**Product**
- A complete left above-knee prosthetic leg, from thigh socket to foot, with an electronically controlled knee.

**Who needs it**
- Clinics that fit each leg to one active adult and keep it running for years. The wearer walks, takes stairs and sits without thinking about the knee.

**Volume and price level**
- 3,000 a year. Premium product: safety and low mass come before price.

**Use and loads**
- Wearers up to 125 kg, with all their weight at times on the heel or on one side of the forefoot.
- The knee yields under control against 120 N m, through the first 90° of bend.
- It bends at least 115° for sitting and kneeling. The hip swings the leg.
- The lower leg gives at least 8 mm lengthwise and 15° each way in twist.
- The foot stays planted on uneven ground.
- If power fails, the knee must resist, not fold.

**Size and mass**
- Knee centre 555 mm above the sole; brim no higher than 930 mm.
- Knee to ankle, standing: within 75 mm wide and 95 mm deep, for trousers.
- Foot: within 285 × 75 mm, for a foot shell.
- At most 3.5 kg.

**Must fit**
- Standard 30 mm shank tube, inserted at least 40 mm.
- Standard pyramid fittings, 16 mm across, and the M36 × 1.5 socket thread.
- The fitter can tilt foot and socket by 6° each way.

**Power and service**
- 40 hours of use on a charge.
- The clinic changes the battery with hand tools.

**Environment and standards**
- Rain, sweat, dust. ISO 10328.

**Maker**
- A medical-device firm with machining, grinding, sheet work, printing, plastics and rubber moulding and electronics assembly. Foundries, forges, platers, heat treaters and stockists are close by. No fibre laminating, in house or outside.

---

**What the loads say**

The wearer weighs 1,250 N. The worst places for that load are one toe, 161 mm ahead of the shank's axis, and the heel, 65 mm behind it. The toe case puts 1,250 N × 161 mm = 200 N m into everything up to the knee and, while that is straight, into the socket. The knee's own case is 120 N m of braking.

**1. Brake the knee, do not drive it.** The hip swings the leg, so the knee only has to resist. A motor as brake would have to absorb 120 N m × 3.5 rad/s = 420 W at 200°/s, and lose its hold with a dead cell. A rotary oil damper needs no crank, but its vane must seal along straight edges and corners. I choose a linear oil damper, whose round piston takes a ring seal.

**2. Place the crank for stairs.** The damper's lower pivot lies 180 mm under the knee axis, and its rod is pinned 20 mm from that axis.
- With the pin level with the axis when straight, the lever would vanish at 90°. I start it 45° higher, so dead centre falls at 135°, past the 130° stop.
- The lever is 13.1 mm straight and 15.3 mm at 90°.
- A 26 mm bore has 531 mm². 120 N m then asks 173 bar straight and 148 bar at 90°. A relief valve opens at 190 bar.
- The piston's O-ring slides under that pressure, and above about 50 bar it needs back-up rings. They aren't in the model yet; the groove must be widened for them.
- At relief the damper pushes with 19 N/mm² × 531 mm² = 10.1 kN. The 3 mm cylinder wall sees about 90 MPa in hoop, which aluminium 7075 carries.
- Each needle bearing on the 12 mm knee shaft takes up to 5 kN. The supplier must confirm the static rating.
- The bushes at both ends of the damper see over 100 MPa, so their wear needs a test.

**3. Steer the oil with two small valves.** Bending and straightening each have a rotary throttle and a check valve.
- Opposed ports balance the pressure on each core, so a small gearmotor can turn it: rated 0.03 N m against an estimated 0.02 N m, to be tested.
- The 2 mm ports in a 5 mm core close after 2 × asin(2/5) = 47°. Tapered slots meter the flow beyond that, so the knee's resistance changes gradually.
- The gearing holds a setting without current.
- A supercapacitor on the valve board turns the bending valve to stance resistance if the supply fails.

**4. Stop the knee on metal, softly.** When the leg straightens, the head's nose meets a 4 mm rubber pad. After about 1.1° it lands on the frame, which takes the rest of the 200 N m. A nylon stop ends the bend at 130°.

**5. Cast the shin frame.** It joins knee bearings, damper pivots and tube clamp, and houses the electronics. Milling it from solid would start with a block of over 3 kg. Investment casting in aluminium A356 gives thin walls, pads and ribs at once. It needs temper T6; seats, thrust faces, threads and the clamp are machined after that.

**6. Let one rubber ball cushion both motions.** A coil spring with plain ends would cushion the length alone and need a second spring for twist. The ball weighs about 60 g. Rings squeeze its necks onto flats, so it works in compression and torsion.
- A pin in a window stops the shaft at 10 mm and at 20° each way.
- The toe load bends the hollow shaft, 25 mm outside and 20.5 mm inside, to about 240 MPa: 200 N m over 840 mm³. That is too much for aluminium over millions of steps, so the shaft is tempered stainless 420.
- A ball of 190 N/mm would ask 1.5 kN for 8 mm, more than the wearer's standing weight. For the heaviest wearer the rubber is mixed for 120 N/mm; lighter wearers get softer grades.
- Air under the shaft adds stiffness, which the fitter sets through a valve. For the heaviest wearer it is filled at atmospheric pressure only: 8 mm then squeezes 9.6 ml to 3.9 ml, which adds at most 2.5 bar × 707 mm² = 0.18 kN.

**7. Make the foot from tapered steel leaves.** Carbon would be lighter, but this maker has no laminating.
- At the top of the J-shaped main spring, 1,250 N × 195 mm bends a 40 × 8 mm section to about 570 MPa. Aluminium 7075 would stay bent; spring steel at 50 HRC returns.
- The spring thins to 2.4 mm at the toe, and the heel plate to 2.4 mm at the heel.
- The heel plate sees 1,250 N × 122 mm over 44 × 5.9 mm, about 600 MPa. It sees up to about 650 MPa where it thins behind.
- At its bolt holes a 3.2 mm plate would see an estimated 800 MPa, and 1,600 MPa at twice the weight, past the steel's yield. So it is 5.2 mm thick there. At most half of the 153 N m reaches the holes, and over 26 × 5.2 mm that makes about 650 MPa.
- Its two M6 screws then share up to 229 N m ÷ 50 mm + 76 N m ÷ 12 mm = 10.9 kN, or 11 kN each at twice the weight. Stainless ones would yield at about 9 kN, so they are of class 10.9, in tempered sleeve nuts.
- A split lets each toe follow the ground.
- Three M8 screws hold the spring. The toe load asks 244 N m ÷ 36 mm ÷ 2 = 3.4 kN of each upper one, against about 19 kN of preload at 30 N m.

**8. Use the trade's own joints for alignment.** Pyramids with four M8 screws tilt 7° each way above the knee and above the ankle. The aluminium tube, 30 × 2.35 mm, enters the frame's clamp by 43 mm and sees about 155 MPa. Turning it there sets the foot's rotation; cutting it sets the height.

**9. Split the socket into soft and stiff.** A single stiff shell would press on muscle and at the brim. A 2.2 mm LDPE inner socket seals on the limb, inside a 4 mm polycarbonate frame with a window. A cast anchor under the limb passes the weight to the upper receiver.

**10. Keep boards and cell away from oil and weather.** The main board stands on the front wall and the cell along the outer side wall, behind a lid sealed with silicone.
- Two strain bridges in the neck over the clamp read weight and toe or heel moment. A magnet in the knee shaft gives the angle.
- The longer fixed leads are taped to the frame. The lead to the valves hangs in a loop, as the damper swings by 6°.

**Making**
- Investment casting: shin frame and anchor (A356, T6), knee head with its pyramid (stainless 420). Bearing seats are cut in line after heat treatment.
- Turning and grinding: shafts, pins, receivers, valve sleeves and cores. Running faces are ground after hardening.
- Milling: cylinder block, bracket, rod eye. The block's outside follows its bores to save mass.
- Laser-cut plate, formed, milled to taper and tempered: both foot leaves.
- Injection moulding: covers, lid, collar and motor mount, with draft from about 0.5 to 1°. 3,000 a year repays the moulds.
- Vacuum forming: both socket shells, over a form of each wearer's limb.
- Bought: bearings, bushes, seals, gearmotors, relief and filling valves, cell, screws.

**Assembly and service**
1. Bolt up the foot leaves. Build the shock unit, clamp it in its bracket and screw that to the main spring.
2. Build the damper, add motors and couplers, evacuate it and charge it with oil. Then fit valve board and case.
3. Fit gauges, collar, main board and lid to the frame; then the damper and its pivot pins.
4. Set the head in, press the shaft through one empty bearing seat, then press in the bearings. Pin the rod eye.
5. Fit angle sensor, caps, cell and covers.
6. Join foot, tube, knee and socket, and align them on the wearer.

To change the cell, take out four screws, lift off the rear cover and cell cover, unplug the cell and draw it out by its tab. The cell cover's silicone bead is renewed.

**Check against the brief**
- 120 N m through 90°: the damper holds it by calculation once its piston seal has back-up rings, with 173 bar at worst and relief at 190. The relief valve's supplier must confirm that it stays shut at 173 bar, tolerance included. The socket frame is to be tested.
- Bend of 115°: met, 130°.
- Give of 8 mm and 15°: 8 mm not shown yet, 15° to be tested. The stops allow 10 mm and 20°. With its 0.4 mm of preload the ball pushes back with 120 N/mm × 8.4 mm = 1.01 kN at 8 mm, and the air with 0.18 kN: together 1.19 kN, under the heaviest wearer's 1.25 kN. More air leaves less travel. Hard steps meet the stop, from about 1.6 kN. The 5% to spare leaves out friction in the guides. The stiffness of each grade of rubber is to be tested, and a softer one mixed if 8 mm isn't reached.
- Tilt of 6°: met, 7°.
- Knee centre at 555 mm: met. Brim under 930 mm: met, about 905 mm.
- Knee to ankle 75 × 95 mm: met, 64 × 86 mm.
- Foot 285 × 75 mm: met, 257 × 65 mm over the air valve.
- Standard fittings: met; 43 mm of tube is inserted.
- Mass of 3.5 kg: missed, at an estimated 4.05 kg before the main spring is thickened. The steel leaves are the main cause, and the model has no other foot. Question to the buyer: may a finished carbon foot be bought in, or is an extra 0.55 kg or more acceptable?
- 40 hours: 3.7 Wh ÷ 0.08 W = 46 h; the average draw is to be tested. Once the cell holds less than 3.2 Wh, 86% of new, it must be changed.
- Battery change with hand tools: met.
- Resistance on power failure, and grip on uneven ground: to be tested.
- Weather: to be tested. The frame stays open behind, where the socket folds in, so damper and rod rely on their own seals.
- 125 kg and ISO 10328: not shown yet, and to be tested. The figures above are for one static body weight; at twice that, the heel plate sees up to 2 × 650 = 1,300 MPa, under its yield near 1,500 MPa. The standard's forefoot test presses on both toes, so each takes 2 × 1,250 N ÷ 2 = 1,250 N: the main spring sees about 1,000 MPa at bolt holes and split, and 2 × 570 = 1,140 MPa at its top. The ultimate test asks at least 1.5 times as much: 1,950 MPa in the heel plate and 1,710 MPa in the main spring, both past yield. Both leaves must be made thicker, or be shown by calculation to bend without breaking. Their fatigue is still to be worked out.
- Price: not costed.

Weak spots: the polycarbonate socket frame is softer than a laminate, and its stress under the toe's 200 N m or the bent knee's 120 N m is not worked out. It must pass its test before anyone wears it. With all the weight on one toe, the main spring may reach about 1,000 MPa at the bolt hole and at the end of the split. Steel at 50 HRC yields near 1,500 MPa and ISO 10328 proves a leg at about twice the body weight, which on one toe alone would make 2,000 MPa. So the main spring must be thickened at hole and split, and also be tested with one toe loaded alone. The heel plate's 1,300 MPa at twice the weight leaves little to yield, and the edges of its bolt holes see more, so their stress must be worked out and the plate tested too. The shin frame depends on a sound T6 casting, above all where ribs meet the front wall. A break there would drop the wearer, so every casting must be X-rayed and hardness-tested before machining.

design.py (build123d, millimetres) builds the pieces and their assembly, and ends with product, the parts list, where each made piece names the folder of its shop programs. Its other words: bodies: what moves as one, the first standing still; joins: how the copies of a body hold; joints: a tree, each at 0 in the pose drawn; holds_by: the pair that keeps a setting, or hand, or load; stops: copies that meet at the end of a range; loops: pins that close a linkage; springs: their two ends; order: each copy with the way it comes from, and how far; show: about six seconds of the product at work; stands: false if it is held, hung or bolted down; comes_out: pulls right out; limbs: a latch, tab or flap that bends as part of its piece; carries: the load of its use; yearly: how many are made in a year; spec: the ratings, loads, sizes and flows of such a product; turn: leaves its place by turning; drives: what moves each axis; harnesses: wires and cables with their ends, holds and runs, cut to length. Part 1 of 4:

FILE: design.py
"""Left above-knee prosthesis: socket, microprocessor hydraulic knee, tube, shock unit and split-toe spring foot."""
import functools
import math

from build123d import *


# ---- The leg
KNEE_Z = 555  # knee axis above the sole
FLEXION = 130
TOE_OUT = 15
ALIGN = 7  # tilt of a receiver on its dome, each way
SHOCK_TRAVEL, TWIST = 10, 20
WEARER_KG = 125
KNEE_MOMENT = 120  # N m, as that wearer yields down stairs
LEAD = 0.5  # lead-in chamfers
RUN = 0.04  # running clearance, off the shaft
BOND = 0.1  # play of a bonded seat
TIGHT = 0.03  # interference of a press fit
DRAFT, LEAST_DRAFT, GUARD_DRAFT = 1, 0.6, 0.52  # of moulded pieces; less where room is short, as between cell and damper
SHUT_OFF = 3  # lean of the edges of an opening, where the halves of its mould shut on each other
# Inside corners of moulded pieces that are drawn sharp take the toolmaker's radius of 0.5 mm

# ---- Standard prosthetic pyramid and receiver; heights from the centre of the dome
DOME_R, DOME_FLAT = 24, 22
PYRAMID_W, PYRAMID_TOP, UNDERCUT, PYRAMID_ROOT_R = 16, 32.5, 14, 2.5
RECEIVER_D, RECEIVER_BORE, RECEIVER_LIP, RECEIVER_ROOF = 39, 26.2, 18, PYRAMID_TOP + 1.5
RECEIVER_MOUTH = 31.5  # the upper receiver's bore widens as the anchor takes over its load
ALIGN_SCREW, ALIGN_SCREW_L, ALIGN_TIP_Z = 8, 14, 28.2
ANCHOR_THREAD, ANCHOR_H = 36, 10  # M36 x 1.5 of a socket adapter
ANCHOR_HUB, PRONG_W, PRONG_ROOT, PRONGS = 54, 24, 4, [(345, 54), (195, 43), (270, 41)]  # angle and reach of each prong
RECEIVER_FLANGE, FLANGE_ROOT, FLANGE_RIM = 45, 2.3, 1  # it lies sunk in the socket's floor, and bears the wearer's weight
RECEIVER_SHOULDER, RECEIVER_TOP = 32, 44
KNEE_DOME_Z, FOOT_DOME_Z = 9, 189.5  # above the knee axis, so that a receiver tilted fully back clears the rod eye of the bent knee; above the sole

# ---- Socket
SOCKET_FOOT = KNEE_DOME_Z + RECEIVER_SHOULDER - FLANGE_RIM
FRAME_WALL, LINER_WALL, LINER_GAP, LINER_STRAY, NEST = 4, 2.2, 0.4, 0.2, 0.2
ANCHOR_Z = SOCKET_FOOT + FRAME_WALL + BOND
THIGH_ROWS = [(80, -60, 80, -68, 29), (113, -58.5, 91, -75, 35), (146, -56, 101, -79, 48), (200, -52.5, 110, -84, 69), (230, -51.5, 113.5, -86, 78),
              (258, -52, 117, -88, 84), (300, -54, 122, -89, 92), (390, -58, 133, -91, 104)]
# The dome stays above the receiver's screws and is flat behind, so that the knee can bend to its stop
SOCKET_ROWS = [(SOCKET_FOOT, -16, 17, -16, 15), (SOCKET_FOOT, -22, 23, -22, 18.5), (42.5, -33, 43, -32, 23.2), (48, -46, 62, -44, 25), (58, -56, 73, -56, 26.5), *THIGH_ROWS]
CUP_FOOT = SOCKET_FOOT + ANCHOR_H  # the inner socket ends on the anchor, in a cup of its own
CUP_ROWS = [(CUP_FOOT, -16, 22, -18, 2), (CUP_FOOT, -28, 38, -28, 11), (53, -43, 57, -42, 20), (62, -55, 72, -56, 26), *THIGH_ROWS]
SOCKET_FULL, SOCKET_WAY, MODEL_DRAFT, SOCKET_ANGLES = 2.15, (0.095, 0.05, 1), 3, range(60, 420, 15)  # the way the limb draws out
# Trim lines: their height at every 30 degrees from the outer side (0) over the back (90) and the inner side (180) to the front (270)
FRAME_TRIM = [317, 312, 298, 273, 247, 230, 224, 230, 256, 299, 319, 319]
LINER_TRIM = [350, 346, 328, 299, 271, 252, 245, 251, 279, 316, 337, 345]
BRIM_FLARE, BRIM_H = [7, 7, 8, 10, 11, 11, 10, 10, 9, 8, 8, 7], 19  # the brim rolls so far outward, over this height
FRAME_EDGE = [(7, 1), (4.3, 0.77), (2, 0.53), (0.5, 0.27), (0, 0)]  # buffed edges: distance from the trim line, share of the wall
LINER_EDGE = [(1.8, 1), (1.1, 0.83), (0.55, 0.6), (0.2, 0.32), (0, 0)]
WINDOW = [(232, 138), (233, 158), (234, 182), (239, 209), (245, 229), (256, 247), (269, 260), (282, 269), (294, 273), (306, 273), (319, 269), (333, 260), (344, 247), (351, 228),
          (353, 204), (351, 171), (347, 144), (343, 121), (338, 110), (327, 106), (301, 109), (279, 114), (256, 118), (241, 122), (234, 127)]  # angle, height
SUCTION_PLACE, SUCTION_FLAT, FLAT_RUN = (150, 92), 1.6, (14, 54)  # angle and height; depth of its flat, which runs out so far above it
SUCTION_D, SUCTION_FLANGE, SUCTION_L, SUCTION_HOLE = 14, 20, 8, 24.8
BINDINGS = [(55, 255), (105, 225)]  # angle, height
BINDING_D, BINDING_L, BINDING_HEAD, BINDING_GRIP = 5, 6, 10, LINER_WALL + LINER_GAP + FRAME_WALL
GASKET_T, GASKET_FITTED = 1, 0.8  # under the valve's flange and the heads of each post and its screw

# ---- Shin frame; heights from the knee axis. Rows: z, half width, front, back, fullness in front, behind
SHIN_ROWS = [(-215, 23, -23.5, 31, 2, 2.2), (-200, 24.3, -27, 35.5, 2.3, 2.9), (-180, 25.8, -29.5, 41.5, 2.5, 4.2), (-150, 26.2, -31, 44.5, 2.6, 4.2),
             (-120, 26.3, -32, 47, 2.6, 3.8), (-85, 26.6, -33.5, 48, 2.7, 3.8), (-45, 27, -36, 46, 3.2, 3.5), (-10, 30, -37.5, 44, 3.5, 3.2), (16, 29.6, -36.5, 44, 3.5, 3.2)]
SHIN_FOOT, SHIN_FLOOR, SHIN_WALL, RIM_Z, RIM_ROUND = SHIN_ROWS[0][0], -207, 2.2, 14.9, 1.8
CHEEK_R, CHEEK_X, CHEEK_STOCK, CHEEK_FACED = 15, 17, 0.5, -12  # thrust faces are milled back to y = CHEEK_FACED
CALF_Y, CALF_BLEND = 27, 8  # the side walls keep their depth down to the floor
CELL_WALL_X, WAIST_X, WAIST = 23.2, 22, (-72, -55)  # insides of the side walls; the inner one thickens over this run, as the socket's room makes it shallow
FLOOR_BLEND, RAMP_H, RAMP_BLEND, RIB_BLEND = 5, 6, 12, 2
CALF_EDGE = [(CHEEK_R, 0), (10.5, -20), (10, -42), (19.5, -64), (CALF_Y, -82)]  # y, z of the open back
SHELF_TOP, SHELF_T, SHELF_Y, LAND_Y, LAND_GAP = 6, 4, -12, -26.5, 0.6
GUSSET_X, GUSSET_T, GUSSET_FOOT = 9.2, 6.5, -27
PIVOT_Z, PIVOT_PAD_X, PIVOT_PAD_TOP, PIVOT_SEAT = -180, 17.8, -174, 24.8
PIVOT_D, PIVOT_THREAD, PIVOT_HEAD, PIVOT_HEAD_H, PIVOT_KEY, PIVOT_KEY_L = 8, 10, 14, 2.2, 5, 3.5
COVER_SCREW_X, COVER_RIB_X, COVER_RIB_H = 20.2, 17.8, 6
COVER_SCREWS = [(CALF_Y, -86), (CALF_Y, -177)]  # y of the seat, z
COVER_WALL, COVER_GAP, COVER_LUG, LUG_HALF, LUG_WELL = 1.6, 0.5, 4.5, 3.7, 5
COVER_ROOF, COVER_NOTCH_Y = [(18, -57), (52, -107)], 34  # y, z; the socket folds over it
PORT_Y, PORT_Z, PORT_D, PORT_L, PORT_TAGS, PORT_WELL = 34.5, -186, 8, 7, 3, 14  # charging port
FLAP_TAB_Z, FLAP_SQUEEZE, STRAP_W, STRAP_T, STUD_X, STUD_D, STUD_GRIP = 4.5, 0.3, 6, 1, 14, 2.6, 3
STUD_SEAT = (-STUD_X, PORT_Y + FLAP_TAB_Z - STUD_GRIP, PORT_Z)
CAP_R, CAP_LOBE_R, CAP_LOBE, CAP_WAIST_R = 14, 6.5, (-18, -2), 12
CAP_SEAT, CAP_H, CAP_DISC_H, CAP_ROOM, CAP_WALL = 27.3, 3.9, 0.9, 2.9, 1.2
CAP_GATE = CAP_R - 0.3  # a flat behind leaves room for the stub of the gate
POINTER, POINTER_Z = (4.5, 3.5, 0.5), -134  # the small raised triangle on the front: width, height, relief
ANGLE_SCREWS, ANGLE_BOARD_T, WIRE_HOLE = [(-10.9, 3), (-10, -5.3)], 0.8, 6

# ---- Knee head and linkage
HEAD_W, HUB_R, NOSE_Y, NOSE_UNDER, NOSE_TOP, SPUR_L, KNEE_DOME_D = 32, 10, -30.5, 10, 15, 23, 42.5
HEAD_TOP = KNEE_DOME_Z + math.sqrt(DOME_R ** 2 - KNEE_DOME_D ** 2 / 4)
CRANK, CRANK_RISE = 20, 45  # crank and rod would line up at 135 degrees, past the stop
SHAFT_D, SHAFT_SEAT, SHAFT_TIGHT, SHAFT_COLLAR, SHAFT_COLLAR_L, SHAFT_BORE, SHAFT_L = 12, 13, 0.02, 15, 0.7, 8, 53.6
BEARING_D, BEARING_L, THRUST_D, THRUST_T = 16, 10, 22, 0.9
PIN_D, PIN_GROOVE, PIN_GROOVE_W, PIN_LOCK_X, PIN_LOCK, PIN_LOCK_L = 8, 7.4, 4, 12, 4, 5
EYE_R, EYE_W, EYE_L, EYE_NECK, EYE_NECK_L, BUSH_D = 7, 12, 38, 6, 20, 10
FORK_W, FORK_Y, FORK_TOP, FORK_R = EYE_W + 0.3, -12, 24.5, 5
HEAD_STOCK = 0.5  # on both sides and the dome of the casting
HEAD_HOLES = [(0, 16.5, 14), (-13.5, 15.5, 7)]  # y, z, diameter; they lighten the steel head where it is least stressed
PAD, STOP = (31, 13, NOSE_UNDER - SHELF_TOP), (30, 15, 3)
HEAD_COVER_Z, HEAD_COVER_TOP, HEAD_COVER_BACK = 16.7, 21.1, -8  # the nose lands on metal while the cover is still 1 clear of the frame
MAGNET_D, MAGNET_H, CUP_L = 6, 2.5, 6
PIN_Y, PIN_Z = CRANK * math.cos(math.radians(CRANK_RISE)), CRANK * math.sin(math.radians(CRANK_RISE))
BENT_Y, BENT_Z = CRANK * math.cos(math.radians(CRANK_RISE - FLEXION)), CRANK * math.sin(math.radians(CRANK_RISE - FLEXION))

# ---- Damper; z runs from the lower pivot up the rod, y to the back
DAMPER_L, DAMPER_TILT = math.hypot(PIN_Y, PIN_Z - PIVOT_Z), math.degrees(math.atan2(PIN_Y, PIN_Z - PIVOT_Z))
STROKE = DAMPER_L - math.hypot(BENT_Y, BENT_Z - PIVOT_Z)
BLOCK_HALF, BLOCK_FOOT, BLOCK_TOP, BLOCK_BLEND = 17, -20.5, 116.5, 10.5
BARREL_D, TAIL_D, TRUNNION_W, BED_T, BED_TOP, GALLERY_RIB = 32, 24, 16, 2, 87, 5.5  # the outside follows the bores
BARREL_Y, MANIFOLD_Y, MANIFOLD_FOOT, MANIFOLD_TOP = 19.5, 34, 10, 35.5
BORE_D, BORE_FLOOR, GLAND_D, GLAND_Z, GLAND_L = 26, 27, 27, 94, 19
GLAND_SKIRT_D, GLAND_SKIRT, GLAND_PORT, GLAND_PORT_Z, GLAND_NOSE_D, GLAND_NOSE = 20, 4, 2.5, 2.5, 17, 3
ROD_BUSH_D, ROD_BUSH_L, ROD_SEAL_H, ROD_SEAL_FLARE, ROD_WIPER_D, ROD_WIPER_H = 16, 8, 4, 0.7, 14, 3
ROD_SEAL_TOP = GLAND_SKIRT + ROD_BUSH_L + ROD_SEAL_H + 0.5
ROD_D, ROD_THREAD, ROD_THREAD_L, PISTON_TOP, PISTON_L = 10, 8, 10, 92.5, 9
RESERVOIR_D, RESERVOIR_TOP, PLUNGER_Z, PLUNGER_L, PLUNGER_NOSE_D, BASE_CAP_Z, BASE_CAP_L = 19, 22, 2, 7, 16.5, -17, 5
PLUNGER_RISE = 7  # 2 ml of oil in reserve; its spare travel below takes up the oil's swelling to 60 C
PLUNGER_TRAVEL = STROKE * (ROD_D / RESERVOIR_D) ** 2
TOP_CLIP, BASE_CLIP = (28.4, 1.2, 2.9), (20, 1, 2.2)  # DIN 472: groove, thickness, width
PIVOT_BUSH_L, PIVOT_SHOULDER = 6, BLOCK_HALF + 0.2 - PIVOT_SEAT
VALVE_X, VALVE_Y, GALLERY_Y, GALLERY_D = 9.5, 25, 15.5, 5
INLET_Z, RETURN_Z, PASSAGE_D, OUTLET_D = 28.5, 18, 3.3, 7.5
TOP_PORT_Z, TOP_PORT_W, TOP_PORT_D, TOP_PORT_OUT = GLAND_Z + 1, 3, 20, 7.5  # a keyseat cut from the gland's seat into the long gallery
SEAT_X, SEAT_D, CHECK_BALL, PLUG_L = 3, 3, 4, 4  # the ball stays short of the gallery even with its spring solid
CARTRIDGE_THREAD, FILL_L = 6, 4.5  # relief valve and filling valve
SLEEVE_D, SLEEVE_Z, SLEEVE_TOP, CORE_D, VALVE_PORT, VALVE_TURN = 9, 22, 37, 5, 2, 120
METER_W, METER_DEPTH, METER_RUN, METER_SAW = 0.4, 0.6, (16, 82), 20  # a slot tapers out from each port of the core, between these angles
SEAL_LEAD, SEAL_LEAD_ANGLE = 1, 20
# Cones lead the seals of gland and plunger in, at the mouth and past the circlip's groove. Rows: end of the block, bore, z and length of each cone
BLOCK_LEADS = [(1, GLAND_D, [(BLOCK_TOP, 1.5), (GLAND_Z + GLAND_L, 1.9)]), (-1, RESERVOIR_D, [(BLOCK_FOOT, 1.3), (BASE_CAP_Z + 0.1, 1.35)])]
CORE_COLLAR, CORE_STEM, CORE_SEAL_Z = 1, 4, 34
MOTOR_Z, MOTOR_SHAFT, MOTOR_FLAT, MOTOR_HOLES, MOTOR_TAGS, MOTOR_L, MOTOR_PILOT, MOUNT_PLATE = 52.2, 3, 2.5, 9, 8, 27, 4.15, 1.6
COUPLER_D, COUPLER_L, COUPLER_Z, COUPLER_SCREW, COUPLER_SCREWS, COUPLER_KEYHOLE = 6.5, 8, SLEEVE_TOP + CORE_COLLAR, 2, (2, 6), 2.5
FLAT_Y = MOTOR_FLAT - MOTOR_SHAFT / 2  # of the motor's shaft and the core's stem
MOUNT_HALF, MOUNT_Y, MOUNT_SCREW_Z, MOUNT_GRIP, SPINE_W, SPINE_Y, SPINE_TOP = 15.6, 30.8, 47.5, 7, 6.4, 22, 77
MOUNT_POCKETS = [(4.2, 22, 37, 44), (1.6, 28.4, 51.5, 62.5), (1.5, 29, 67.5, 71.5)]  # half width, y of the floor, foot, top
SERVO_BOARD, SERVO_BOARD_Z, SERVO_SCREWS, CASE_SCREW_Z = (29, 30, 0.8), 53, (41, 65), 74
RESERVE, RESERVE_T = 20, 0.4  # the flat supercapacitor on the servo board's back
CASE_HALF, CASE_Y, CASE_TOP, CASE_WALL = BLOCK_HALF, 35.9, 86, 1
BUS_Z = 55  # where the servo lead leaves the case
# Springs: wire, outside, active coils, free length, fitted length
EXTENSION_SPRING = (2.1, 24.5, 7, 77, PISTON_TOP - PISTON_L - BORE_FLOOR)
POCKET_D, PLUNGER_POCKET, BASE_CAP_POCKET = 14.5, 11, 3.8
PLUNGER_SPRING = (1.2, 14, 7, 46, PLUNGER_Z + PLUNGER_POCKET - (BASE_CAP_Z + BASE_CAP_L - BASE_CAP_POCKET))
BALL_X = SEAT_X + math.sqrt(CHECK_BALL ** 2 - SEAT_D ** 2) / 2
CHECK_SPRING = (0.3, 3.6, 14, 9, BLOCK_HALF - PLUG_L - BALL_X - math.sqrt(CHECK_BALL ** 2 - SEAT_D ** 2) / 2)

# ---- Electronics in the frame
MAIN_BOARD, MAIN_Y, MAIN_Z, MAIN_SCREWS = (24, 84, 1), -26, -76, (-47, -100)
CELL, CELL_Y, CELL_Z, CELL_PAD, CELL_PLAY = (4, 30, 75), 7.5, -128.5, (30, 75, 0.6), 0.3  # the foam pad gives as the cell swells
LID_T, LID_PLATE, LID_Y, LID_KNEE, LID_GAP, LID_CORNER, LID_SEAM = 1, 1.4, -18.2, -50, 0.3, 7, GUSSET_FOOT - 1
GUARD_X, GUARD_Y, GUARD_T, PLUG_ROOM, TROUGH_T = COVER_RIB_X - LID_GAP, CELL_Y + CELL[1] / 2 + CELL_PLAY, 1.2, 6.2, 0.85  # the cell's pocket, and the room behind it
CELL_PLUG_Z, CELL_STOPS = -138, (-98, -160)
STOP_PLATE_T, SEAM_GAP = 1.6, 1  # the seam has room for the stubs of both gates
GUSSET_Y = -HUB_R - STOP[2] - STOP_PLATE_T
LID_TOP, LID_FOOT, GUARD_TOP = SHELF_TOP - SHELF_T - LID_GAP, PIVOT_PAD_TOP + LID_GAP, COVER_SCREWS[0][1] - COVER_RIB_H / 2 - LID_GAP
LID_RIB_X, LID_RIB_T, LID_RIB_FOOT, LID_GRIP, BUS_NOTCH_Z = 15.5, 1.5, -140, 4, -154
CARRIER_WALL, CARRIER_BOSS, INSERT_D = 1.4, 6, 3
VIBRATOR_Z, GAUGE, GAUGE_Y, GAUGE_Z = -12, (8, 9, 0.4), 12, -216
CARRIER_TIE, CASE_TIE = (-7, -128), (-20, 42)  # x, z of the tie bridges of the servo lead

# ---- Tube clamp, collar and the standard 30 mm tube
TUBE_D, TUBE_WALL, TUBE_FOOT, TUBE_L, SPIGOT_L = 30, 2.35, 227, 105, 36
SPIGOT_BORE, SPIGOT_MOUTH, RECEIVER_WEB, WEB_BLEND = 19, 23.5, 4.5, 3  # a blended web roofs the receiver; the spigot thins as the tube takes over its load
SPIGOT_ROOT, TUBE_MOUTH = [(28.6, 0), (26.4, 1.5, 2), (TUBE_D - 2 * TUBE_WALL - BOND, 6.5, 21)], (28.6, 7)  # its blend (diameter, height, radius) lies in the tube's tapered mouth
CLAMP_D, CLAMP_FOOT, CLAMP_STOP, CLAMP_STOCK, NECK_BORE = 40, -266, TUBE_FOOT + TUBE_L - KNEE_Z, 0.4, 26
NECK_FLARE = [(CLAMP_D, SHIN_FOOT - 11), (42.4, SHIN_FOOT - 2.3, 32), (45.6, SHIN_FOOT, 3.5)]  # from the clamp into the floor: diameter, z, radius
LUG_W, LUG_Y, LUG_H, PINCH_Y, PINCH_SEAT, SLIT = 20, 25.5, 14, 20, 6, 1.5
SLIT_L, SAW_D, SAW_Y = 20, 40, 33
COLLAR_D, COLLAR_TOP_D, COLLAR_FLARE, COLLAR_L, COLLAR_GAP, COLLAR_PLAY, COLLAR_RIM, COLLAR_DRAFT = 44.2, 46, 16, 53.5, 2.3, 0.15, 0.6, 0.8
COLLAR_BACK, COLLAR_BACK_R = 30.5, 18  # it swells behind over the pinch screw

# ---- Shock unit; heights above the sole
BALL_D, BALL_FOOT, BALL_TOP, BALL_BORE, NECK_H = 56, 151, 188, 30, 9
UPPER_RING_D, UPPER_RING_H, LOWER_RING_D, LOWER_RING_H, RING_WALL, RING_SQUEEZE = 44, 6.5, 48, 8, 1.5, 0.6
BALL_LIP_D, BALL_LIP_H = 43.4, 2.3
NECK_STRETCH = 1  # with the ring, each neck is squeezed by a fifth
BALL_WAIST = 18  # height of its widest line
BALL_PRELOAD = 0.4  # its shoulder presses under the head of the shaft at 120 N/mm, for the heaviest wearer
BALL_ARCS = [(h * h + b * b) / (2 * b) for h, b in ((BALL_WAIST, (BALL_D - LOWER_RING_D - RING_SQUEEZE) / 2 + RING_WALL),
                                                   (BALL_TOP - BALL_FOOT - BALL_WAIST, (BALL_D - UPPER_RING_D - RING_SQUEEZE) / 2 + RING_WALL))]
SHOCK_D, SHOCK_FOOT, SHOCK_BORE, SHOCK_HOLLOW, SHOCK_ROOT_R = 25, 86, 20.5, 117.5, 3
SHOCK_HEAD_D, SHOCK_HEAD_FLATS, HOUSING_NECK_D, HOUSING_NECK_FLATS = 36, 32, 39, 35  # four flats key each neck of the ball
FOOT_DOME_D = 39
HOUSING_D, HOUSING_FOOT, HOUSING_FLANGE_D = 38, 80, 45
HOUSING_HOLE = 18  # lightens it between the bushes, under the bracket
GUIDE_D, GUIDE_L, UPPER_GUIDE_Z, LOWER_GUIDE_Z, WIPER_D, WIPER_H = 28, 15, 132, 90, 31, 4
HOUSING_HOLE_AT = (0, HOUSING_D / 2, (LOWER_GUIDE_Z + GUIDE_L + UPPER_GUIDE_Z) / 2)
STOP_PIN_D, STOP_PIN_L, STOP_PIN_Z, STOP_PIN_REACH = 6, 30, 120, 18  # it lies sideways, where toe and heel loads leave the shaft unstressed
STOP_WINDOW = 2 * (STOP_PIN_REACH - 0.05 * STOP_PIN_D) * math.sin(math.radians(TWIST)) + STOP_PIN_D * math.cos(math.radians(TWIST))
RETAINER_THREAD, RETAINER_D, RETAINER_T, RETAINER_L, RETAINER_KEY, RETAINER_KEY_L, REBOUND_T = 22, 29.6, 5, 11, 12, 10, 2
END_CAP_D, END_CAP_FOOT, END_CAP_ROUND = 36, 63, 11
END_CAP_THREAD, END_CAP_THREAD_L, END_CAP_ROOM = 35, 6, 30
END_CAP_FLOOR = SHOCK_FOOT - RETAINER_T - SHOCK_TRAVEL - 1
AIR_HOUSING, AIR_HOUSING_H, AIR_HOUSING_ROUND, AIR_NECK_R = (44, 24), 10, 2, 9  # the valve's housing reaches forward from the end cap, over the instep
AIR_Y, AIR_Z, AIR_SEAT, AIR_NECK, AIR_KNOB = -32, 56.5, AIR_HOUSING[0] / 2, 6.5, (8, 5)  # the valve on its outer side
AIR_THREAD, AIR_THREAD_L, AIR_WAY, BANJO_HEAD, BANJO_L = 5, 5, 2, (8, 2), 16
BUMPER, BUMPER_W, BUMPER_T, BUMPER_RUN = (44, 4), 10, 8, 85  # a curved band across the instep: length and bow; so far up the slope from the bolts
BRACKET_D, BRACKET_FOOT, BRACKET_TOP, BRACKET_BACK, BRACKET_W = 44, 87, 139, 30, 32
EAR_X, EAR_HALF, EAR_ROUND, BRACKET_SEAT, BRACKET_SCREW_X, BRACKET_SCREWS = -30, 12, 4.5, -11.5, -24, (93.5, 124.5)
EAR_TOP, GROOVE_W, GROOVE_DEPTH, GROOVE_ARC, GROOVE_SAW = 133, 1.2, 0.4, (205, 150), 20  # the front ear ends at a groove under the rim
SPRING_BOLTS, SPRING_HOLE, BRACKET_RELIEF = [(0, 112), (-8.5, 130.5), (8.5, 130.5)], 8.5, 7  # x, z; tightened to 30 N m on bare metal, they keep the lap shut at three body weights

# ---- Foot springs
SHANK_R, TOE_R, SLOPE = 54, 64, 14
MAIN_TAPER = (8, 8, 7.2, 8, 6.2, 5.2, 2.4, 2.4, 2.4)  # thickness at the top, both ends of the J, the split's end, both ends of the heel plate's lap, and the toe
HEEL_TAPER = (5.4, 5, 5.9, 5.5, 3.3, 2.4, 2.4)  # at the nose, behind the bolts, both ends of the arch, and the heel
MAIN_T, HEEL_T = MAIN_TAPER[0], 6  # the plates
LAP_T, NOSE_T = MAIN_TAPER[4:6]
TOE_Y, HEEL_Y, TOE_ROUND, HEEL_ROUND = -181, 76, 28, 18
HEEL_FLEX, TOE_FLEX = 6, 6  # degrees that heel plate and main spring bend under the wearer
BOLT_Y, BOLT_Z, BOLT_GAP, BOLT_HOLE, WASHER_T = -107, 18, 31, 6.6, 1.6
SLEEVE_NUT_D, SLEEVE_NUT_L, SLEEVE_NUT_FLANGE, SLEEVE_NUT_T, SLEEVE_NUT_KEY = 9, 4.8, 16, 3, 13
SPLIT, SPLIT_END, SPLIT_EYE = 2.5, 72, (4, 8)  # the split ends so far up the slope from the bolts, where the leaf is thickest, in a long eye that eases the notch
MAIN_WIDTHS = [(0, 36), (0.15, 40), (0.28, 44), (0.42, 52), (0.6, 61), (0.8, 63), (1, 61)]  # share of the length, width
HEEL_WIDTHS = [(0, 48), (0.3, 47), (0.55, 38), (0.8, 36), (1, 37)]
HEEL_NOSE, HEEL_LAP, HEEL_ARCH_R, HEEL_FALL, HEEL_ROCK_R, HEEL_SPLIT_Y = 12, 62, 68, 16, 60, 57
LAP_L = HEEL_LAP + 4  # the flat under the main spring that the heel plate lies on
SHANK_Y = BRACKET_BACK - SHANK_R  # centre of the J
SHANK_Z = BOLT_Z + (SHANK_Y - BOLT_Y) * math.tan(math.radians(SLOPE)) + SHANK_R / math.cos(math.radians(SLOPE))
INSTEP = Pos(0, BOLT_Y, BOLT_Z) * Rot(SLOPE, 0, 0)  # top face of the main spring, between the bolts

UP = (Align.CENTER, Align.CENTER, Align.MIN)
DOWN = (Align.CENTER, Align.CENTER, Align.MAX)
SIDES = (-1, 1)
AHEAD, BEHIND = (0, -1, 0), (0, 1, 0)


# ======== Sketches and bodies that several pieces use
def sin(angle):
    return math.sin(math.radians(angle))


def cos(angle):
    return math.cos(math.radians(angle))


def tan(angle):
    return math.tan(math.radians(angle))


def half_section(*corners):
    """Half section of a turned piece through (diameter, z); a third number is the radius of the arc that ends there."""
    with BuildSketch(Plane.XZ) as half:
        with BuildLine():
            for a, b in zip(corners, corners[1:] + corners[:1]):
                if len(b) == 3:
                    RadiusArc((a[0] / 2, a[1]), (b[0] / 2, b[1]), b[2])
                else:
                    Line((a[0] / 2, a[1]), (b[0] / 2, b[1]))
        make_face()
    return half.sketch


def band(inner, outer, z, height):
    """Half section of a plain ring or groove."""
    return half_section((inner, z), (outer, z), (outer, z + height), (inner, z + height))


def shank(d, z0, z1, lead=LEAD):
    """Corners of a diameter that is chamfered at both ends; a negative lead chamfers a bore."""
    step = math.copysign(lead, z1 - z0)
    return (d - 2 * lead, z0), (d, z0 + step), (d, z1 - step), (d - 2 * lead, z1)


def drilling(at, way, d, depth, point=True, lead=0):
    """The room that a drill leaves, from at along way."""
    tip = d / 2 / tan(70) if point else 0
    mouth = [(d + 2 * lead, 0), (d, lead)] if lead else [(d, 0)]
    with BuildPart() as hole:
        revolve(half_section((0, 0), *mouth, (d, depth), (0, depth + tip)), Axis.Z)
    return Plane(at, z_dir=way) * hole.part


def slab(x, y, z):
    """A box between pairs of coordinates."""
    (x0, x1), (y0, y1), (z0, z1) = sorted(x), sorted(y), sorted(z)
    return Solid.make_box(x1 - x0, y1 - y0, z1 - z0, Plane((x0, y0, z0)))


def tapered(sketch, way, depth, angle=DRAFT):
    """A moulded boss, rib or pocket: it narrows as it runs this way from its sketch."""
    face = sketch.face()
    with BuildPart() as body:
        extrude(face if face.normal_at().dot(Vector(way)) > 0 else -face, amount=depth, taper=angle)
    return body.part


def tapered_slab(x, y, z, way, angle=DRAFT):
    """A box that narrows this way."""
    box = slab(x, y, z)
    return tapered(box.faces().sort_by(Axis((0, 0, 0), way))[0], way, abs(box.bounding_box().size.dot(Vector(way))), angle)


def link_outline(r0, centre, r1):
    """A circle at the origin and one at centre, joined by their tangents."""
    way, spread = math.degrees(math.atan2(centre[1], centre[0])), math.degrees(math.acos((r0 - r1) / math.hypot(*centre)))
    a, b, c, ahead = Vector(cos(way + spread), sin(way + spread)), Vector(cos(way - spread), sin(way - spread)), Vector(centre), Vector(cos(way), sin(way))
    with BuildSketch() as link:
        with BuildLine():
            ThreePointArc(a * r0, ahead * -r0, b * r0)
            Line(b * r0, c + b * r1)
            ThreePointArc(c + b * r1, c + ahead * r1, c + a * r1)
            Line(c + a * r1, a * r0)
        make_face()
    return link.sketch


def flowing(rows):
    """Curves that pass through the rows and never overshoot them: the row at any run along them, and the whole run."""
    steps = [math.hypot(b[0] - a[0], max(abs(v - u) for u, v in zip(a[1:], b[1:]))) for a, b in zip(rows, rows[1:])]
    rates = [[(v - u) / h for u, v in zip(a, b)] for a, b, h in zip(rows, rows[1:], steps)]
    slopes = [rates[0], *([2 * p * q / (p + q) if p * q > 0 else 0 for p, q in zip(a, b)] for a, b in zip(rates, rates[1:])), rates[-1]]

    def row(s):
        k = 0
        while k < len(steps) - 1 and s > steps[k]:
            s, k = s - steps[k], k + 1
        t, h = s / steps[k], steps[k]
        return [(1 + 2 * t) * (1 - t) ** 2 * a + t * (1 - t) ** 2 * h * p + t * t * (3 - 2 * t) * b + t * t * (t - 1) * h * q
                for a, b, p, q in zip(rows[k], rows[k + 1], slopes[k], slopes[k + 1])]
    return row, sum(steps)


def even(rows, count):
    """Rows at even steps."""
    row, run = flowing(rows)
    return [row(k * run / (count - 1)) for k in range(count)]


def oval_point(angle, across, deep, full):
    """A point of a superellipse; full is 2 for an ellipse and 4 for a rounded box."""
    r = (abs(cos(angle)) ** full + abs(sin(angle)) ** full) ** (-1 / full)
    return Vector(across * r * cos(angle), deep * r * sin(angle))


def closed_curve(points):
    return Wire([Edge.make_spline(points, periodic=True, parameters=list(range(len(points) + 1)))])


# ======== Socket
def run_to(rows, z):
    """How far along the rows the skin reaches this height."""
    (row, high), low = flowing(rows), 0
    for _ in range(24):
        middle = (low + high) / 2
        low, high = (middle, high) if row(middle)[0] < z else (low, middle)
    return high


def skin_point(row, angle):
    z, x0, x1, y0, y1 = row
    return Vector((x0 + x1) / 2, (y0 + y1) / 2, z) + oval_point(angle, (x1 - x0) / 2, (y1 - y0) / 2, SOCKET_FULL)


def on_socket(angle, z, inset=0):
    """The plane that faces outward at this angle and height, inset under the frame's outside."""
    row, run = flowing(SOCKET_ROWS)[0], run_to(SOCKET_ROWS, z)
    around, up = skin_point(row(run), angle + 1) - skin_point(row(run), angle - 1), skin_point(row(run + 1), angle) - skin_point(row(run - 1), angle)
    return Plane(skin_point(row(run), angle), around, around.cross(up)).offset(-inset)


def socket_rings(rows, trim, under=(0,), count=48):
    """Sections of the skin, close together round the floor; the last ones lie so far under the trim line."""
    row, ends = flowing(rows)[0], [run_to(rows, z) for z in round_socket(trim)]
    shares = [(k / count + 3 * (k / count) ** 2) / 4 for k in range(count)]
    runs = [[share * (min(ends) - under[0]) + share ** 3 * (end - min(ends)) * (2 - share) for end in ends] for share in shares]
    return [[skin_point(row(run), a) for run, a in zip(ring, SOCKET_ANGLES)] for ring in runs + [[end - drop for end in ends] for drop in under]]


def round_socket(sizes):
    """Sizes at even angles round the socket, as a smooth wave."""
    wave = closed_curve([Vector(cos(360 * k / len(sizes)), sin(360 * k / len(sizes)), size) for k, size in enumerate(sizes)]).edge().geom_adaptor()
    return [wave.Value(a % 360 * len(sizes) / 360).Z() for a in SOCKET_ANGLES]


def ring_ways(rings, k):
    """At each point of a section: the way out of the skin, and the way along the skin square to the section."""
    ring, below, above = rings[k], rings[max(k - 1, 0)], rings[min(k + 1, len(rings) - 1)]
    ways = []
    for j, point in enumerate(ring):
        around = ring[(j + 1) % len(ring)] - ring[j - 1]
        up = sum((step / step.length ** 2 for step in (above[j] - point, point - below[j]) if step.length), Vector())
        out = around.cross(up).normalized()
        ways.append((out, out.cross(around).normalized()))
    return ways


def inside(rings, inset):
    return [[point - out * inset for point, (out, _) in zip(ring, ring_ways(rings, k))] for k, ring in enumerate(rings)]


def skin(rings):
    """Faces through the sections, lofted a few at a time."""
    count = math.ceil((len(rings) - 1) / 6)
    ends = [round(k * (len(rings) - 1) / count) for k in range(count + 1)]
    return [Shell.make_loft([closed_curve(ring) for ring in rings[first:last + 1]]).face() for first, last in zip(ends, ends[1:])]


def skinned(*bands):
    """The solid inside skins that follow one another, shut flat at both ends."""
    ends = [Face(closed_curve(ring)) for ring in (bands[0][0], bands[-1][-1])]
    return Solid(Shell([face for rings in bands for face in skin(rings)] + ends))


def drawn_on(ring, rise):
    """A section of the limb's model, each point so far above this one along the way that the limb draws out."""
    middle = sum(ring, Vector()) / len(ring)
    return [point + (Vector(SOCKET_WAY) + Vector(*tuple(point - middle)[:2]).normalized() * tan(MODEL_DRAFT)) * rise(point) for point in ring]


def limb_model(*bands):
    """The solid inside these skins, run on to a flat top."""
    last = bands[-1][-1]
    return skinned(*bands, [last, drawn_on(last, lambda point: THIGH_ROWS[-1][0] - point.Z)])


def buffed_edge(rings, through, profile):
    """Sections of a rounded edge, from the end of one skin to that of the other, which lies so far through the wall."""
    ways = ring_ways(rings, len(rings) - 1)
    return [[point + out * through * (1 - share) + along * (profile[0][0] - back) for point, (out, along) in zip(rings[-1], ways)] for back, share in profile]


@functools.cache
def frame_skins():
    """Outside, upper edge, the back of that edge, and inside of the frame."""
    outer = socket_rings(SOCKET_ROWS, FRAME_TRIM, [FRAME_EDGE[0][0] + 1])
    edge, inner = buffed_edge(outer, -FRAME_WALL, FRAME_EDGE), inside(outer, FRAME_WALL)
    return outer, edge, [edge[-1], inner[-1]], inner[::-1]


@functools.cache
def window_edge():
    """Sections of the window's buffed edge, which run out past both faces of the wall."""
    outline = Edge.make_spline([Vector(*spot) for spot in WINDOW], periodic=True)
    places = [on_socket(*tuple(outline @ (k / 80))[:2], FRAME_WALL) for k in range(80)]
    aside = [place.z_dir.cross(after.origin - before.origin).normalized() for before, place, after in zip(places[-1:] + places, places, places[1:] + places)]
    profile = [(FRAME_EDGE[0][0] + 3, 1.25), *FRAME_EDGE, (-0.1, -0.25)]
    return [[place.origin + way * back + place.z_dir * FRAME_WALL * share for place, way in zip(places, aside)] for back, share in profile]


SUCTION = on_socket(*SUCTION_PLACE, BINDING_GRIP + SUCTION_FLAT)  # the flat inside the inner socket that the valve's flange seals on
BINDING_PLACES = [on_socket(*spot, BINDING_GRIP).location for spot in BINDINGS]


def under_valve(point):
    """A point of the inner socket's outside, pressed in where the valve has its flat."""
    (_, above, proud), (start, end) = SUCTION.offset(LINER_WALL).to_local_coords(point), FLAT_RUN
    return point - SUCTION.z_dir * max(proud, 0) * cos(90 * min(max((above - start) / (end - start), 0), 1)) ** 2


@functools.cache
def liner_skins():
    """Inside of the inner socket and of its brim, which rolls outward; the rounded edge and its back; outside of brim and socket."""
    turns = range(0, 81, 10)
    straight = inside(socket_rings(CUP_ROWS, LINER_TRIM, [LINER_WALL + BRIM_H * (1 - sin(turn)) for turn in turns]), FRAME_WALL + LINER_GAP)
    first = len(straight) - len(turns)
    outer = [[under_valve(point) for point in ring] for ring in straight[:first]]
    outer += [[point + out * flare * (1 - cos(turn)) for point, (out, _), flare in zip(straight[k], ring_ways(straight, first), round_socket(BRIM_FLARE))]
              for k, turn in enumerate(turns, first)]
    inner = inside(outer, LINER_WALL)
    edge = buffed_edge(inner, LINER_WALL, LINER_EDGE)
    return inner[:first + 1], inner[first:], edge, [edge[-1], outer[-1]], outer[first:][::-1], outer[first::-1]


def clamp_outline(d, lug_y):
    """A ring with the lug of its pinch screw behind."""
    with BuildSketch() as plan:
        Circle(d / 2)
        Rectangle(LUG_W, lug_y, align=(Align.CENTER, Align.MIN))
        fillet(plan.vertices().filter_by_position(Axis.Y, 1, lug_y - 1), 4.5)
        fillet(plan.vertices().group_by(Axis.Y)[-1], 1)
    return plan.sketch


def pinch_hole(y, z):
    """Seat, clearance and thread of an M5 pinch screw that comes from the inner side."""
    mouth = (-2 * LUG_W, y, z)
    return [drilling(mouth, (1, 0, 0), d, depth, False) for d, depth in ((9, 2 * LUG_W - PINCH_SEAT), (5.5, 2 * LUG_W), (5, 3 * LUG_W))]


def align_screw_places():
    """Top face of each alignment screw, whose tip lies flat on a face of the pyramid."""
    face = PYRAMID_W / 2 - (PYRAMID_TOP - ALIGN_TIP_Z) * tan(UNDERCUT)
    return [Rot(0, 0, a) * Pos(face, 0, ALIGN_TIP_Z) * Rot(0, 90 + UNDERCUT, 0) * Pos(0, 0, ALIGN_SCREW_L) for a in (0, 90, 180, 270)]


def make_socket_frame():
    with BuildPart() as frame:
        add(max(skinned(*frame_skins()).split(*skin(window_edge()), Keep.ALL), key=lambda side: side.volume))
        with Locations(Plane((0, 0, SOCKET_FOOT - FLANGE_RIM), z_dir=(0, 0, -1))):
            CounterBoreHole((ANCHOR_THREAD + NEST) / 2, (RECEIVER_FLANGE + NEST) / 2, 2 * FLANGE_RIM, 2 * FRAME_WALL)
        with Locations(SUCTION):
            Cylinder((SUCTION_HOLE + NEST) / 2, 2 * BINDING_GRIP, align=UP, mode=Mode.SUBTRACT)
        with Locations(*BINDING_PLACES):
            Cylinder((BINDING_D + NEST) / 2, 2 * BINDING_GRIP, align=UP, mode=Mode.SUBTRACT)
    return frame.part


def make_inner_socket():
    with BuildPart() as liner:
        add(skinned(*liner_skins()))
        with Locations(SUCTION):
            Cylinder((SUCTION_D + NEST) / 2, 5 * LINER_WALL, mode=Mode.SUBTRACT)
        with Locations(*BINDING_PLACES):
            Cylinder((BINDING_D + NEST) / 2, 3 * LINER_WALL, mode=Mode.SUBTRACT)
    return liner.part


def make_suction_valve():
    with BuildPart() as valve:
        revolve(half_section((0, -1.5), (SUCTION_FLANGE - 4, -1.5), (SUCTION_FLANGE, -0.5), (SUCTION_FLANGE, 0), (SUCTION_D, 0), (SUCTION_D, SUCTION_L),
                             (10, SUCTION_L), (9, SUCTION_L + 2), (0, SUCTION_L + 2)), Axis.Z)
    return valve.part


def make_valve_gasket():
    return make_ring(SUCTION_D, SUCTION_FLANGE, GASKET_T)


def make_post_gasket():
    return make_ring(BINDING_D, BINDING_HEAD - 1, GASKET_T)


def binding_head():
    return (BINDING_HEAD, 0), (BINDING_HEAD, 0.4), (BINDING_HEAD / 2, 1.3, -BINDING_HEAD / 2), (0, 1.3)


def make_binding_post():
    with BuildPart() as post:
        revolve(half_section((0, -LEAD), (4, -LEAD), (4, -BINDING_L), (BINDING_D, -BINDING_L), (BINDING_D, 0), *binding_head()), Axis.Z)
    return post.part


def make_binding_screw():
    with BuildPart() as screw:
        revolve(half_section(*screw_tip(4, BINDING_L), *binding_head()), Axis.Z)
        extrude(key_socket(2.5, 1.3), amount=-2, mode=Mode.SUBTRACT)
    return screw.part


def anchor_casting(bore):
    """Three prongs, bedded in resin in the frame's dome; the receiver screws into their hub and clamps the frame's floor."""
    with BuildPart() as anchor:
        with BuildSketch(Plane.XY.offset(SOCKET_FOOT)) as plan:
            Circle(ANCHOR_HUB / 2)
            for angle, reach in PRONGS:
                with Locations(Rot(0, 0, angle) * Pos(reach / 2, 0)):
                    SlotOverall(reach, PRONG_W)
            fillet([corner for corner in plan.vertices() if math.isclose(corner.distance_to((0, 0, 0)), ANCHOR_HUB / 2, abs_tol=BOND)], PRONG_ROOT)
        extrude(amount=ANCHOR_Z + ANCHOR_H - SOCKET_FOOT)
        add(limb_model(inside(frame_skins()[0], FRAME_WALL + BOND)), mode=Mode.INTERSECT)
        Hole(bore / 2)
    return anchor.part


def make_anchor():
    return anchor_casting(ANCHOR_THREAD)


# ======== Pyramids, receivers and tube
def on_dome(d=None, z=None):
    """The corner (diameter, z) on the dome that has this diameter or this height."""
    return (d, math.sqrt(DOME_R ** 2 - d * d / 4)) if d else (2 * math.sqrt(DOME_R ** 2 - z * z), z)


def pyramid_corners(base_d):
    """Half section from the dome's rim to the top of the post that the pyramid is cut from."""
    post = on_dome(z=DOME_FLAT)[0]
    return on_dome(d=base_d), (post, DOME_FLAT, -DOME_R), (post, PYRAMID_TOP - 0.3), (post - 0.6, PYRAMID_TOP), (0, PYRAMID_TOP)


def flank_outline():
    """What is cut away at one undercut face."""
    root = PYRAMID_W / 2 - (PYRAMID_TOP - DOME_FLAT) * tan(UNDERCUT)
    with BuildSketch() as flank:
        Polygon((root, DOME_FLAT), (PYRAMID_W, DOME_FLAT), (PYRAMID_W, PYRAMID_TOP), (PYRAMID_W / 2, PYRAMID_TOP), align=None)
        fillet(flank.vertices().sort_by(Axis.X)[0], PYRAMID_ROOT_R)
    return Plane.XZ * flank.sketch


def pyramid_flanks():
    with BuildPart() as flank:
        extrude(flank_outline(), amount=PYRAMID_W, both=True)
    return [Rot(0, 0, a) * flank.part for a in (0, 90, 180, 270)]


def receiver_corners():
    """Half section from a receiver's bore over its spherical seat to its outside."""
    return on_dome(d=RECEIVER_BORE), (*on_dome(z=RECEIVER_LIP), DOME_R), (RECEIVER_D - 3, RECEIVER_LIP), (RECEIVER_D, RECEIVER_LIP + 1.2)


def make_upper_receiver():
    shoulder, top = RECEIVER_SHOULDER, RECEIVER_TOP
    with BuildPart() as receiver:
        revolve(half_section(*receiver_corners(), (RECEIVER_D, shoulder - FLANGE_ROOT), (RECEIVER_FLANGE, shoulder - FLANGE_RIM), (RECEIVER_FLANGE, shoulder),
                             (ANCHOR_THREAD, shoulder), (ANCHOR_THREAD, top - 1), (ANCHOR_THREAD - 2, top), (RECEIVER_MOUTH, top), (RECEIVER_BORE, shoulder)), Axis.Z)
        revolve(band(ANCHOR_THREAD - 2.4, RECEIVER_D, shoulder, 2.5), Axis.Z, mode=Mode.SUBTRACT)  # thread relief
        with Locations(*align_screw_places()):
            Cylinder(ALIGN_SCREW / 2, 1.5 * ALIGN_SCREW_L, mode=Mode.SUBTRACT)
    return receiver.part


def make_lower_receiver():
    seat, spigot = TUBE_FOOT - FOOT_DOME_Z, SPIGOT_ROOT[-1][0]
    top, floor, rim = seat + SPIGOT_L, RECEIVER_ROOF + RECEIVER_WEB, RECEIVER_D - 2.5
    with BuildPart() as receiver:
        revolve(half_section(*receiver_corners(), (RECEIVER_D, seat - 8), (rim, seat - 6), (rim, seat - 1), (rim - 2, seat), *[(d, seat + z, *arc) for d, z, *arc in SPIGOT_ROOT],
                             (spigot, top - 1), (spigot - 0.6, top), (SPIGOT_MOUTH, top), (SPIGOT_BORE, floor + WEB_BLEND), (SPIGOT_BORE - 2 * WEB_BLEND, floor, WEB_BLEND),
                             (SPIGOT_BORE - 2 * WEB_BLEND, RECEIVER_ROOF), (RECEIVER_BORE - 2 * WEB_BLEND, RECEIVER_ROOF), (RECEIVER_BORE, RECEIVER_ROOF - WEB_BLEND, WEB_BLEND)), Axis.Z)
        revolve(band(rim - 2, RECEIVER_D, seat - 5.5, 3), Axis.Z, mode=Mode.SUBTRACT)  # waist under the rim
        with Locations(*align_screw_places()):
            Cylinder(ALIGN_SCREW / 2, 1.5 * ALIGN_SCREW_L, mode=Mode.SUBTRACT)
    return receiver.part


def make_tube():
    bore = TUBE_D - 2 * TUBE_WALL
    with BuildPart() as tube:
        revolve(half_section(*shank(TUBE_D, 0, TUBE_L, 0.2), *shank(bore, TUBE_L, 0, -LEAD)[:2], (bore, TUBE_MOUTH[1]), (TUBE_MOUTH[0], 0)), Axis.Z)
    return tube.part

def collar_outline(d, inset=0):
    return link_outline(d / 2 - inset, (0, COLLAR_BACK - COLLAR_BACK_R), COLLAR_BACK_R - inset)


def collar_room():
    """It widens upward, from the clamp's foot to the flare of the neck."""
    with BuildPart() as room:
        add(tapered(Pos(0, 0, SHIN_FOOT) * collar_outline(COLLAR_D, (COLLAR_D - CLAMP_D) / 2 - COLLAR_PLAY - (SHIN_FOOT - CLAMP_FOOT) * tan(LEAST_DRAFT)),
                    (0, 0, -1), SHIN_FOOT - CLAMP_FOOT, LEAST_DRAFT))
        revolve(half_section((0, NECK_FLARE[0][1]), *[(d + 2 * NEST, *rest) for d, *rest in NECK_FLARE], (0, SHIN_FOOT)), Axis.Z)
        add(drilling((0, 0, SHIN_FOOT), (0, 0, -1), TUBE_D + 0.8, COLLAR_L, False))
    return room.part


def collar_keyhole():
    """The pinch screw goes in and out here."""
    return drilling((0, PINCH_Y, CLAMP_FOOT + LUG_H / 2), (-1, 0, 0), 10, COLLAR_D)


def make_collar():
    waist = SHIN_FOOT - COLLAR_FLARE
    with BuildPart() as collar:
        for z, d, inset in ((waist, COLLAR_D, 0), (SHIN_FOOT - COLLAR_GAP, COLLAR_TOP_D - 2 * NEST, -NEST)):
            with BuildSketch(Plane.XY.offset(z)):
                add(collar_outline(d, inset))
        loft(ruled=True)
        add(tapered(Pos(0, 0, waist) * collar_outline(COLLAR_D), (0, 0, -1), COLLAR_L - COLLAR_FLARE, COLLAR_DRAFT))
        fillet(collar.edges().group_by(Axis.Z)[0], 2.5)
        fillet(collar.edges().group_by(Axis.Z)[-1], COLLAR_RIM)
        add([collar_room(), collar_keyhole()], mode=Mode.SUBTRACT)
    return collar.part


# ======== Shin frame and covers
@functools.cache
def shin_body(inset):
    """Skin of frame and rear cover, or the surface that lies inset inside it."""
    return Solid.make_loft([closed_curve([Vector(0, 0, z) + (oval_point(a, half - inset, back - inset, behind) if sin(a) > 0 else oval_point(a, half - inset, -front - inset, ahead))
                                          for a in range(90, 450, 10)]) for z, half, front, back, ahead, behind in even(SHIN_ROWS, 20)])


def shin_room():
    """Inside of the frame: a U that opens to the back."""
    wires = []
    for z, outside, front, _, ahead, _ in even(SHIN_ROWS, 20):
        half = outside - SHIN_WALL
        nose = [Vector(0, 0, z) + oval_point(a, half, -front - SHIN_WALL, ahead) for a in range(180, 361, 15)]
        ways = [Vector(0, way * (-front - SHIN_WALL) * math.radians(15)) for way in SIDES]
        back = [nose[-1], Vector(half, 60, z), Vector(-half, 60, z), nose[0]]
        wires.append(Wire([Edge.make_spline(nose, ways, parameters=list(range(len(nose))), scale=False), *(Edge.make_line(a, b) for a, b in zip(back, back[1:]))]))
    return Solid.make_loft(wires)


def frame_side_view(grow=0):
    """The frame seen from the side: round cheeks, the calf's edge, and a closed ring below."""
    edge, floor = [(y + grow, z) for y, z in CALF_EDGE], SHIN_FLOOR + grow
    with BuildSketch(Plane.YZ) as view:
        with BuildLine():
            Spline(*edge, tangents=((0, -1), (0, -1)))
            FilletPolyline(edge[-1], (CALF_Y + grow, floor), (60, floor), radius=CALF_BLEND - grow)
            Polyline((60, floor), (60, SHIN_FOOT - 5), (-50, SHIN_FOOT - 5), (-50, CHEEK_R), (grow, CHEEK_R))
            RadiusArc((grow, CHEEK_R), edge[0], CHEEK_R)
        make_face()
    return view.sketch


def frame_rear_view():
    """The room between the side walls: thick from the floor to the damper's pivot, thin beside the cell, and a rib for the upper cover screw."""
    low, high = (COVER_SCREWS[0][1] + side * COVER_RIB_H / 2 for side in SIDES)
    foot = [(PIVOT_PAD_X, SHIN_FLOOR, FLOOR_BLEND), (PIVOT_PAD_X, PIVOT_PAD_TOP, 0)]  # x, z, radius
    top = [(CELL_WALL_X, low, RIB_BLEND), (COVER_RIB_X, low, 0), (COVER_RIB_X, high, 0), (CELL_WALL_X, high, RIB_BLEND)]
    outer = [*foot, (CELL_WALL_X, PIVOT_PAD_TOP + RAMP_H, RAMP_BLEND), *top, (CELL_WALL_X, 2 * RIM_Z, 0)]
    inner = [*foot, (WAIST_X, PIVOT_PAD_TOP + RAMP_H, RAMP_BLEND), (CELL_WALL_X, CELL_Z, 0), *top,
             (CELL_WALL_X, WAIST[0], 0), (WAIST_X, WAIST[1], 0), (WAIST_X, 2 * RIM_Z, 0)]  # toe-out loads this wall more
    corners = outer + [(-x, z, blend) for x, z, blend in inner[::-1]]
    with BuildSketch(Plane.XZ) as view:
        Polygon(*[corner[:2] for corner in corners], align=None)
        for x, z, blend in corners:
            if blend:
                fillet(view.vertices().sort_by_distance((x, z))[0], blend)
    return view.sketch


def cap_outline(grow=0):
    """A disc and its lobe, with a hollow waist between them."""
    with BuildSketch() as outline:
        Circle(CAP_R)
        with Locations(CAP_LOBE):
            Circle(CAP_LOBE_R)
        fillet(outline.vertices().filter_by_position(Axis.X, CAP_LOBE[0], 0), CAP_WAIST_R)
        if grow:
            offset(amount=grow)
    return outline.sketch


@functools.cache
def frame_hollow():
    """The room in the frame, less the pads, shelf and ribs that stand in it."""
    with BuildPart() as room:
        add(shin_room())
        extrude(frame_rear_view(), amount=70, both=True, mode=Mode.INTERSECT)
        add(slab((-20, 20), (-50, SHELF_Y), (SHELF_TOP - SHELF_T, SHELF_TOP)), mode=Mode.SUBTRACT)  # shelf of the extension pad
        add(slab((-20, 20), (-50, LAND_Y), (SHELF_TOP, NOSE_UNDER - LAND_GAP)), mode=Mode.SUBTRACT)  # the nose lands here once the pad has given 1.1 degrees
        for side in SIDES:
            with BuildSketch(Plane.YZ.offset(side * (CHEEK_X - CHEEK_STOCK))):  # bearing pad
                with Locations((-CHEEK_R - 0.5, 0)):
                    SlotOverall(4 * CHEEK_R + 3, 2 * CHEEK_R + 2)
            extrude(amount=side * 20, mode=Mode.SUBTRACT)
            add(slab((side * GUSSET_X - GUSSET_T / 2, side * GUSSET_X + GUSSET_T / 2), (-50, GUSSET_Y), (GUSSET_FOOT, SHELF_TOP - 1)), mode=Mode.SUBTRACT)
    return room.part


def clamp_core():
    """The tube's seat as cast, and above it the neck with two flats for the strain gauges."""
    with BuildPart() as core:
        with BuildSketch(Plane.XY.offset(CLAMP_STOP)):
            Circle(NECK_BORE / 2)
            Rectangle(2 * NECK_BORE, 2 * GAUGE_Y, mode=Mode.INTERSECT)
        extrude(amount=SHIN_FLOOR - CLAMP_STOP)
        add(drilling((0, 0, CLAMP_FOOT), (0, 0, 1), TUBE_D - 2 * CLAMP_STOCK, CLAMP_STOP - CLAMP_FOOT, False))
    return core.part


def pointer():
    wide, high, relief = POINTER
    with BuildPart() as mark:
        with BuildSketch(Plane.XZ):
            Polygon((0, POINTER_Z - high / 2), (wide / 2, POINTER_Z + high / 2), (-wide / 2, POINTER_Z + high / 2), align=None)
        extrude(amount=50)
        add(Pos(0, -relief, 0) * shin_body(0), mode=Mode.INTERSECT)
    return mark.part


@functools.cache
def frame_outside():
    with BuildPart() as body:
        add(shin_body(0))
        split(bisect_by=Plane.XY.offset(RIM_Z), keep=Keep.BOTTOM)
        fillet(body.faces().sort_by(Axis.Z)[-1].edges(), RIM_ROUND)
        extrude(frame_side_view(), amount=40, both=True, mode=Mode.INTERSECT)
        revolve(half_section((0, CLAMP_FOOT), (CLAMP_D, CLAMP_FOOT), *NECK_FLARE, (0, SHIN_FOOT)), Axis.Z)  # the tube clamp is one with the frame
        extrude(Pos(0, 0, CLAMP_FOOT) * clamp_outline(CLAMP_D, LUG_Y), amount=LUG_H)
        add(pointer())
    return body.part


@functools.cache
def frame_casting():
    # Its inside corners take the toolmaker's radius of 1 mm
    with BuildPart() as casting:
        add(frame_outside())
        add(frame_hollow(), mode=Mode.SUBTRACT)
        add(clamp_core(), mode=Mode.SUBTRACT)
    return casting.part


def make_shin_frame():
    with BuildPart() as frame:
        add(frame_casting())
        add(slab((-CHEEK_X, CHEEK_X), (CHEEK_FACED, CHEEK_R), (-CHEEK_R - 2, CHEEK_R)), mode=Mode.SUBTRACT)  # thrust faces
        for side in SIDES:
            with BuildSketch(Plane.YZ.offset(side * CAP_SEAT)):
                add(cap_outline(NEST))
            extrude(amount=side * 10, mode=Mode.SUBTRACT)
            add(drilling((side * CAP_SEAT, 0, 0), (-side, 0, 0), BEARING_D - TIGHT, BEARING_L + 2, False, 0.3), mode=Mode.SUBTRACT)
            with Locations(Plane((side * (PIVOT_SEAT + 5), 0, PIVOT_Z), z_dir=(side, 0, 0))):
                CounterBoreHole(PIVOT_THREAD / 2, PIVOT_HEAD / 2 + 0.25, 5, 15)
            for y, z in COVER_SCREWS:
                add(drilling((side * COVER_SCREW_X, y, z), (0, -1, 0), 2.5, 6.5, False), mode=Mode.SUBTRACT)
                add(drilling((side * COVER_SCREW_X, y, z), (0, -1, 0), 2.05, 8), mode=Mode.SUBTRACT)
        for y, z in ANGLE_SCREWS:
            add(drilling((CAP_SEAT, y, z), (-1, 0, 0), 2, 5.2, False), mode=Mode.SUBTRACT)
            add(drilling((CAP_SEAT, y, z), (-1, 0, 0), 1.6, 6.5), mode=Mode.SUBTRACT)
        add(drilling((CAP_SEAT, *CAP_LOBE), (-1, 0, 0), WIRE_HOLE, BEARING_L + 1), mode=Mode.SUBTRACT)
        add(drilling((0, 0, CLAMP_FOOT), (0, 0, 1), TUBE_D + RUN, CLAMP_STOP - CLAMP_FOOT, False, LEAD), mode=Mode.SUBTRACT)  # for a standard 30 mm tube
        add(pinch_hole(PINCH_Y, CLAMP_FOOT + LUG_H / 2), mode=Mode.SUBTRACT)
        with BuildSketch(Plane.YZ):  # the slit runs out as the saw leaves it
            SlotCenterPoint((SAW_Y, CLAMP_FOOT), (SAW_Y, CLAMP_FOOT + SLIT_L), SAW_D)
        extrude(amount=SLIT / 2, both=True, mode=Mode.SUBTRACT)
    return frame.part


def above_roof(drop):
    (y0, z0), (y1, z1) = COVER_ROOF
    with BuildSketch(Plane.YZ) as waste:
        Polygon((-60, z0 - drop), (y0, z0 - drop), (y1, z1 - drop), (y1, 30), (-60, 30), align=None)
    return waste.sketch


def cell_cover_tabs(play=0):
    """The strip that lies under both outer lugs of the rear cover."""
    (y, top), (_, foot) = COVER_SCREWS
    return slab((GUARD_X - 5 * play, 2 * COVER_SCREW_X - COVER_RIB_X + play), (y, y + LID_T), (foot - LUG_HALF - play, top + LUG_HALF + play))
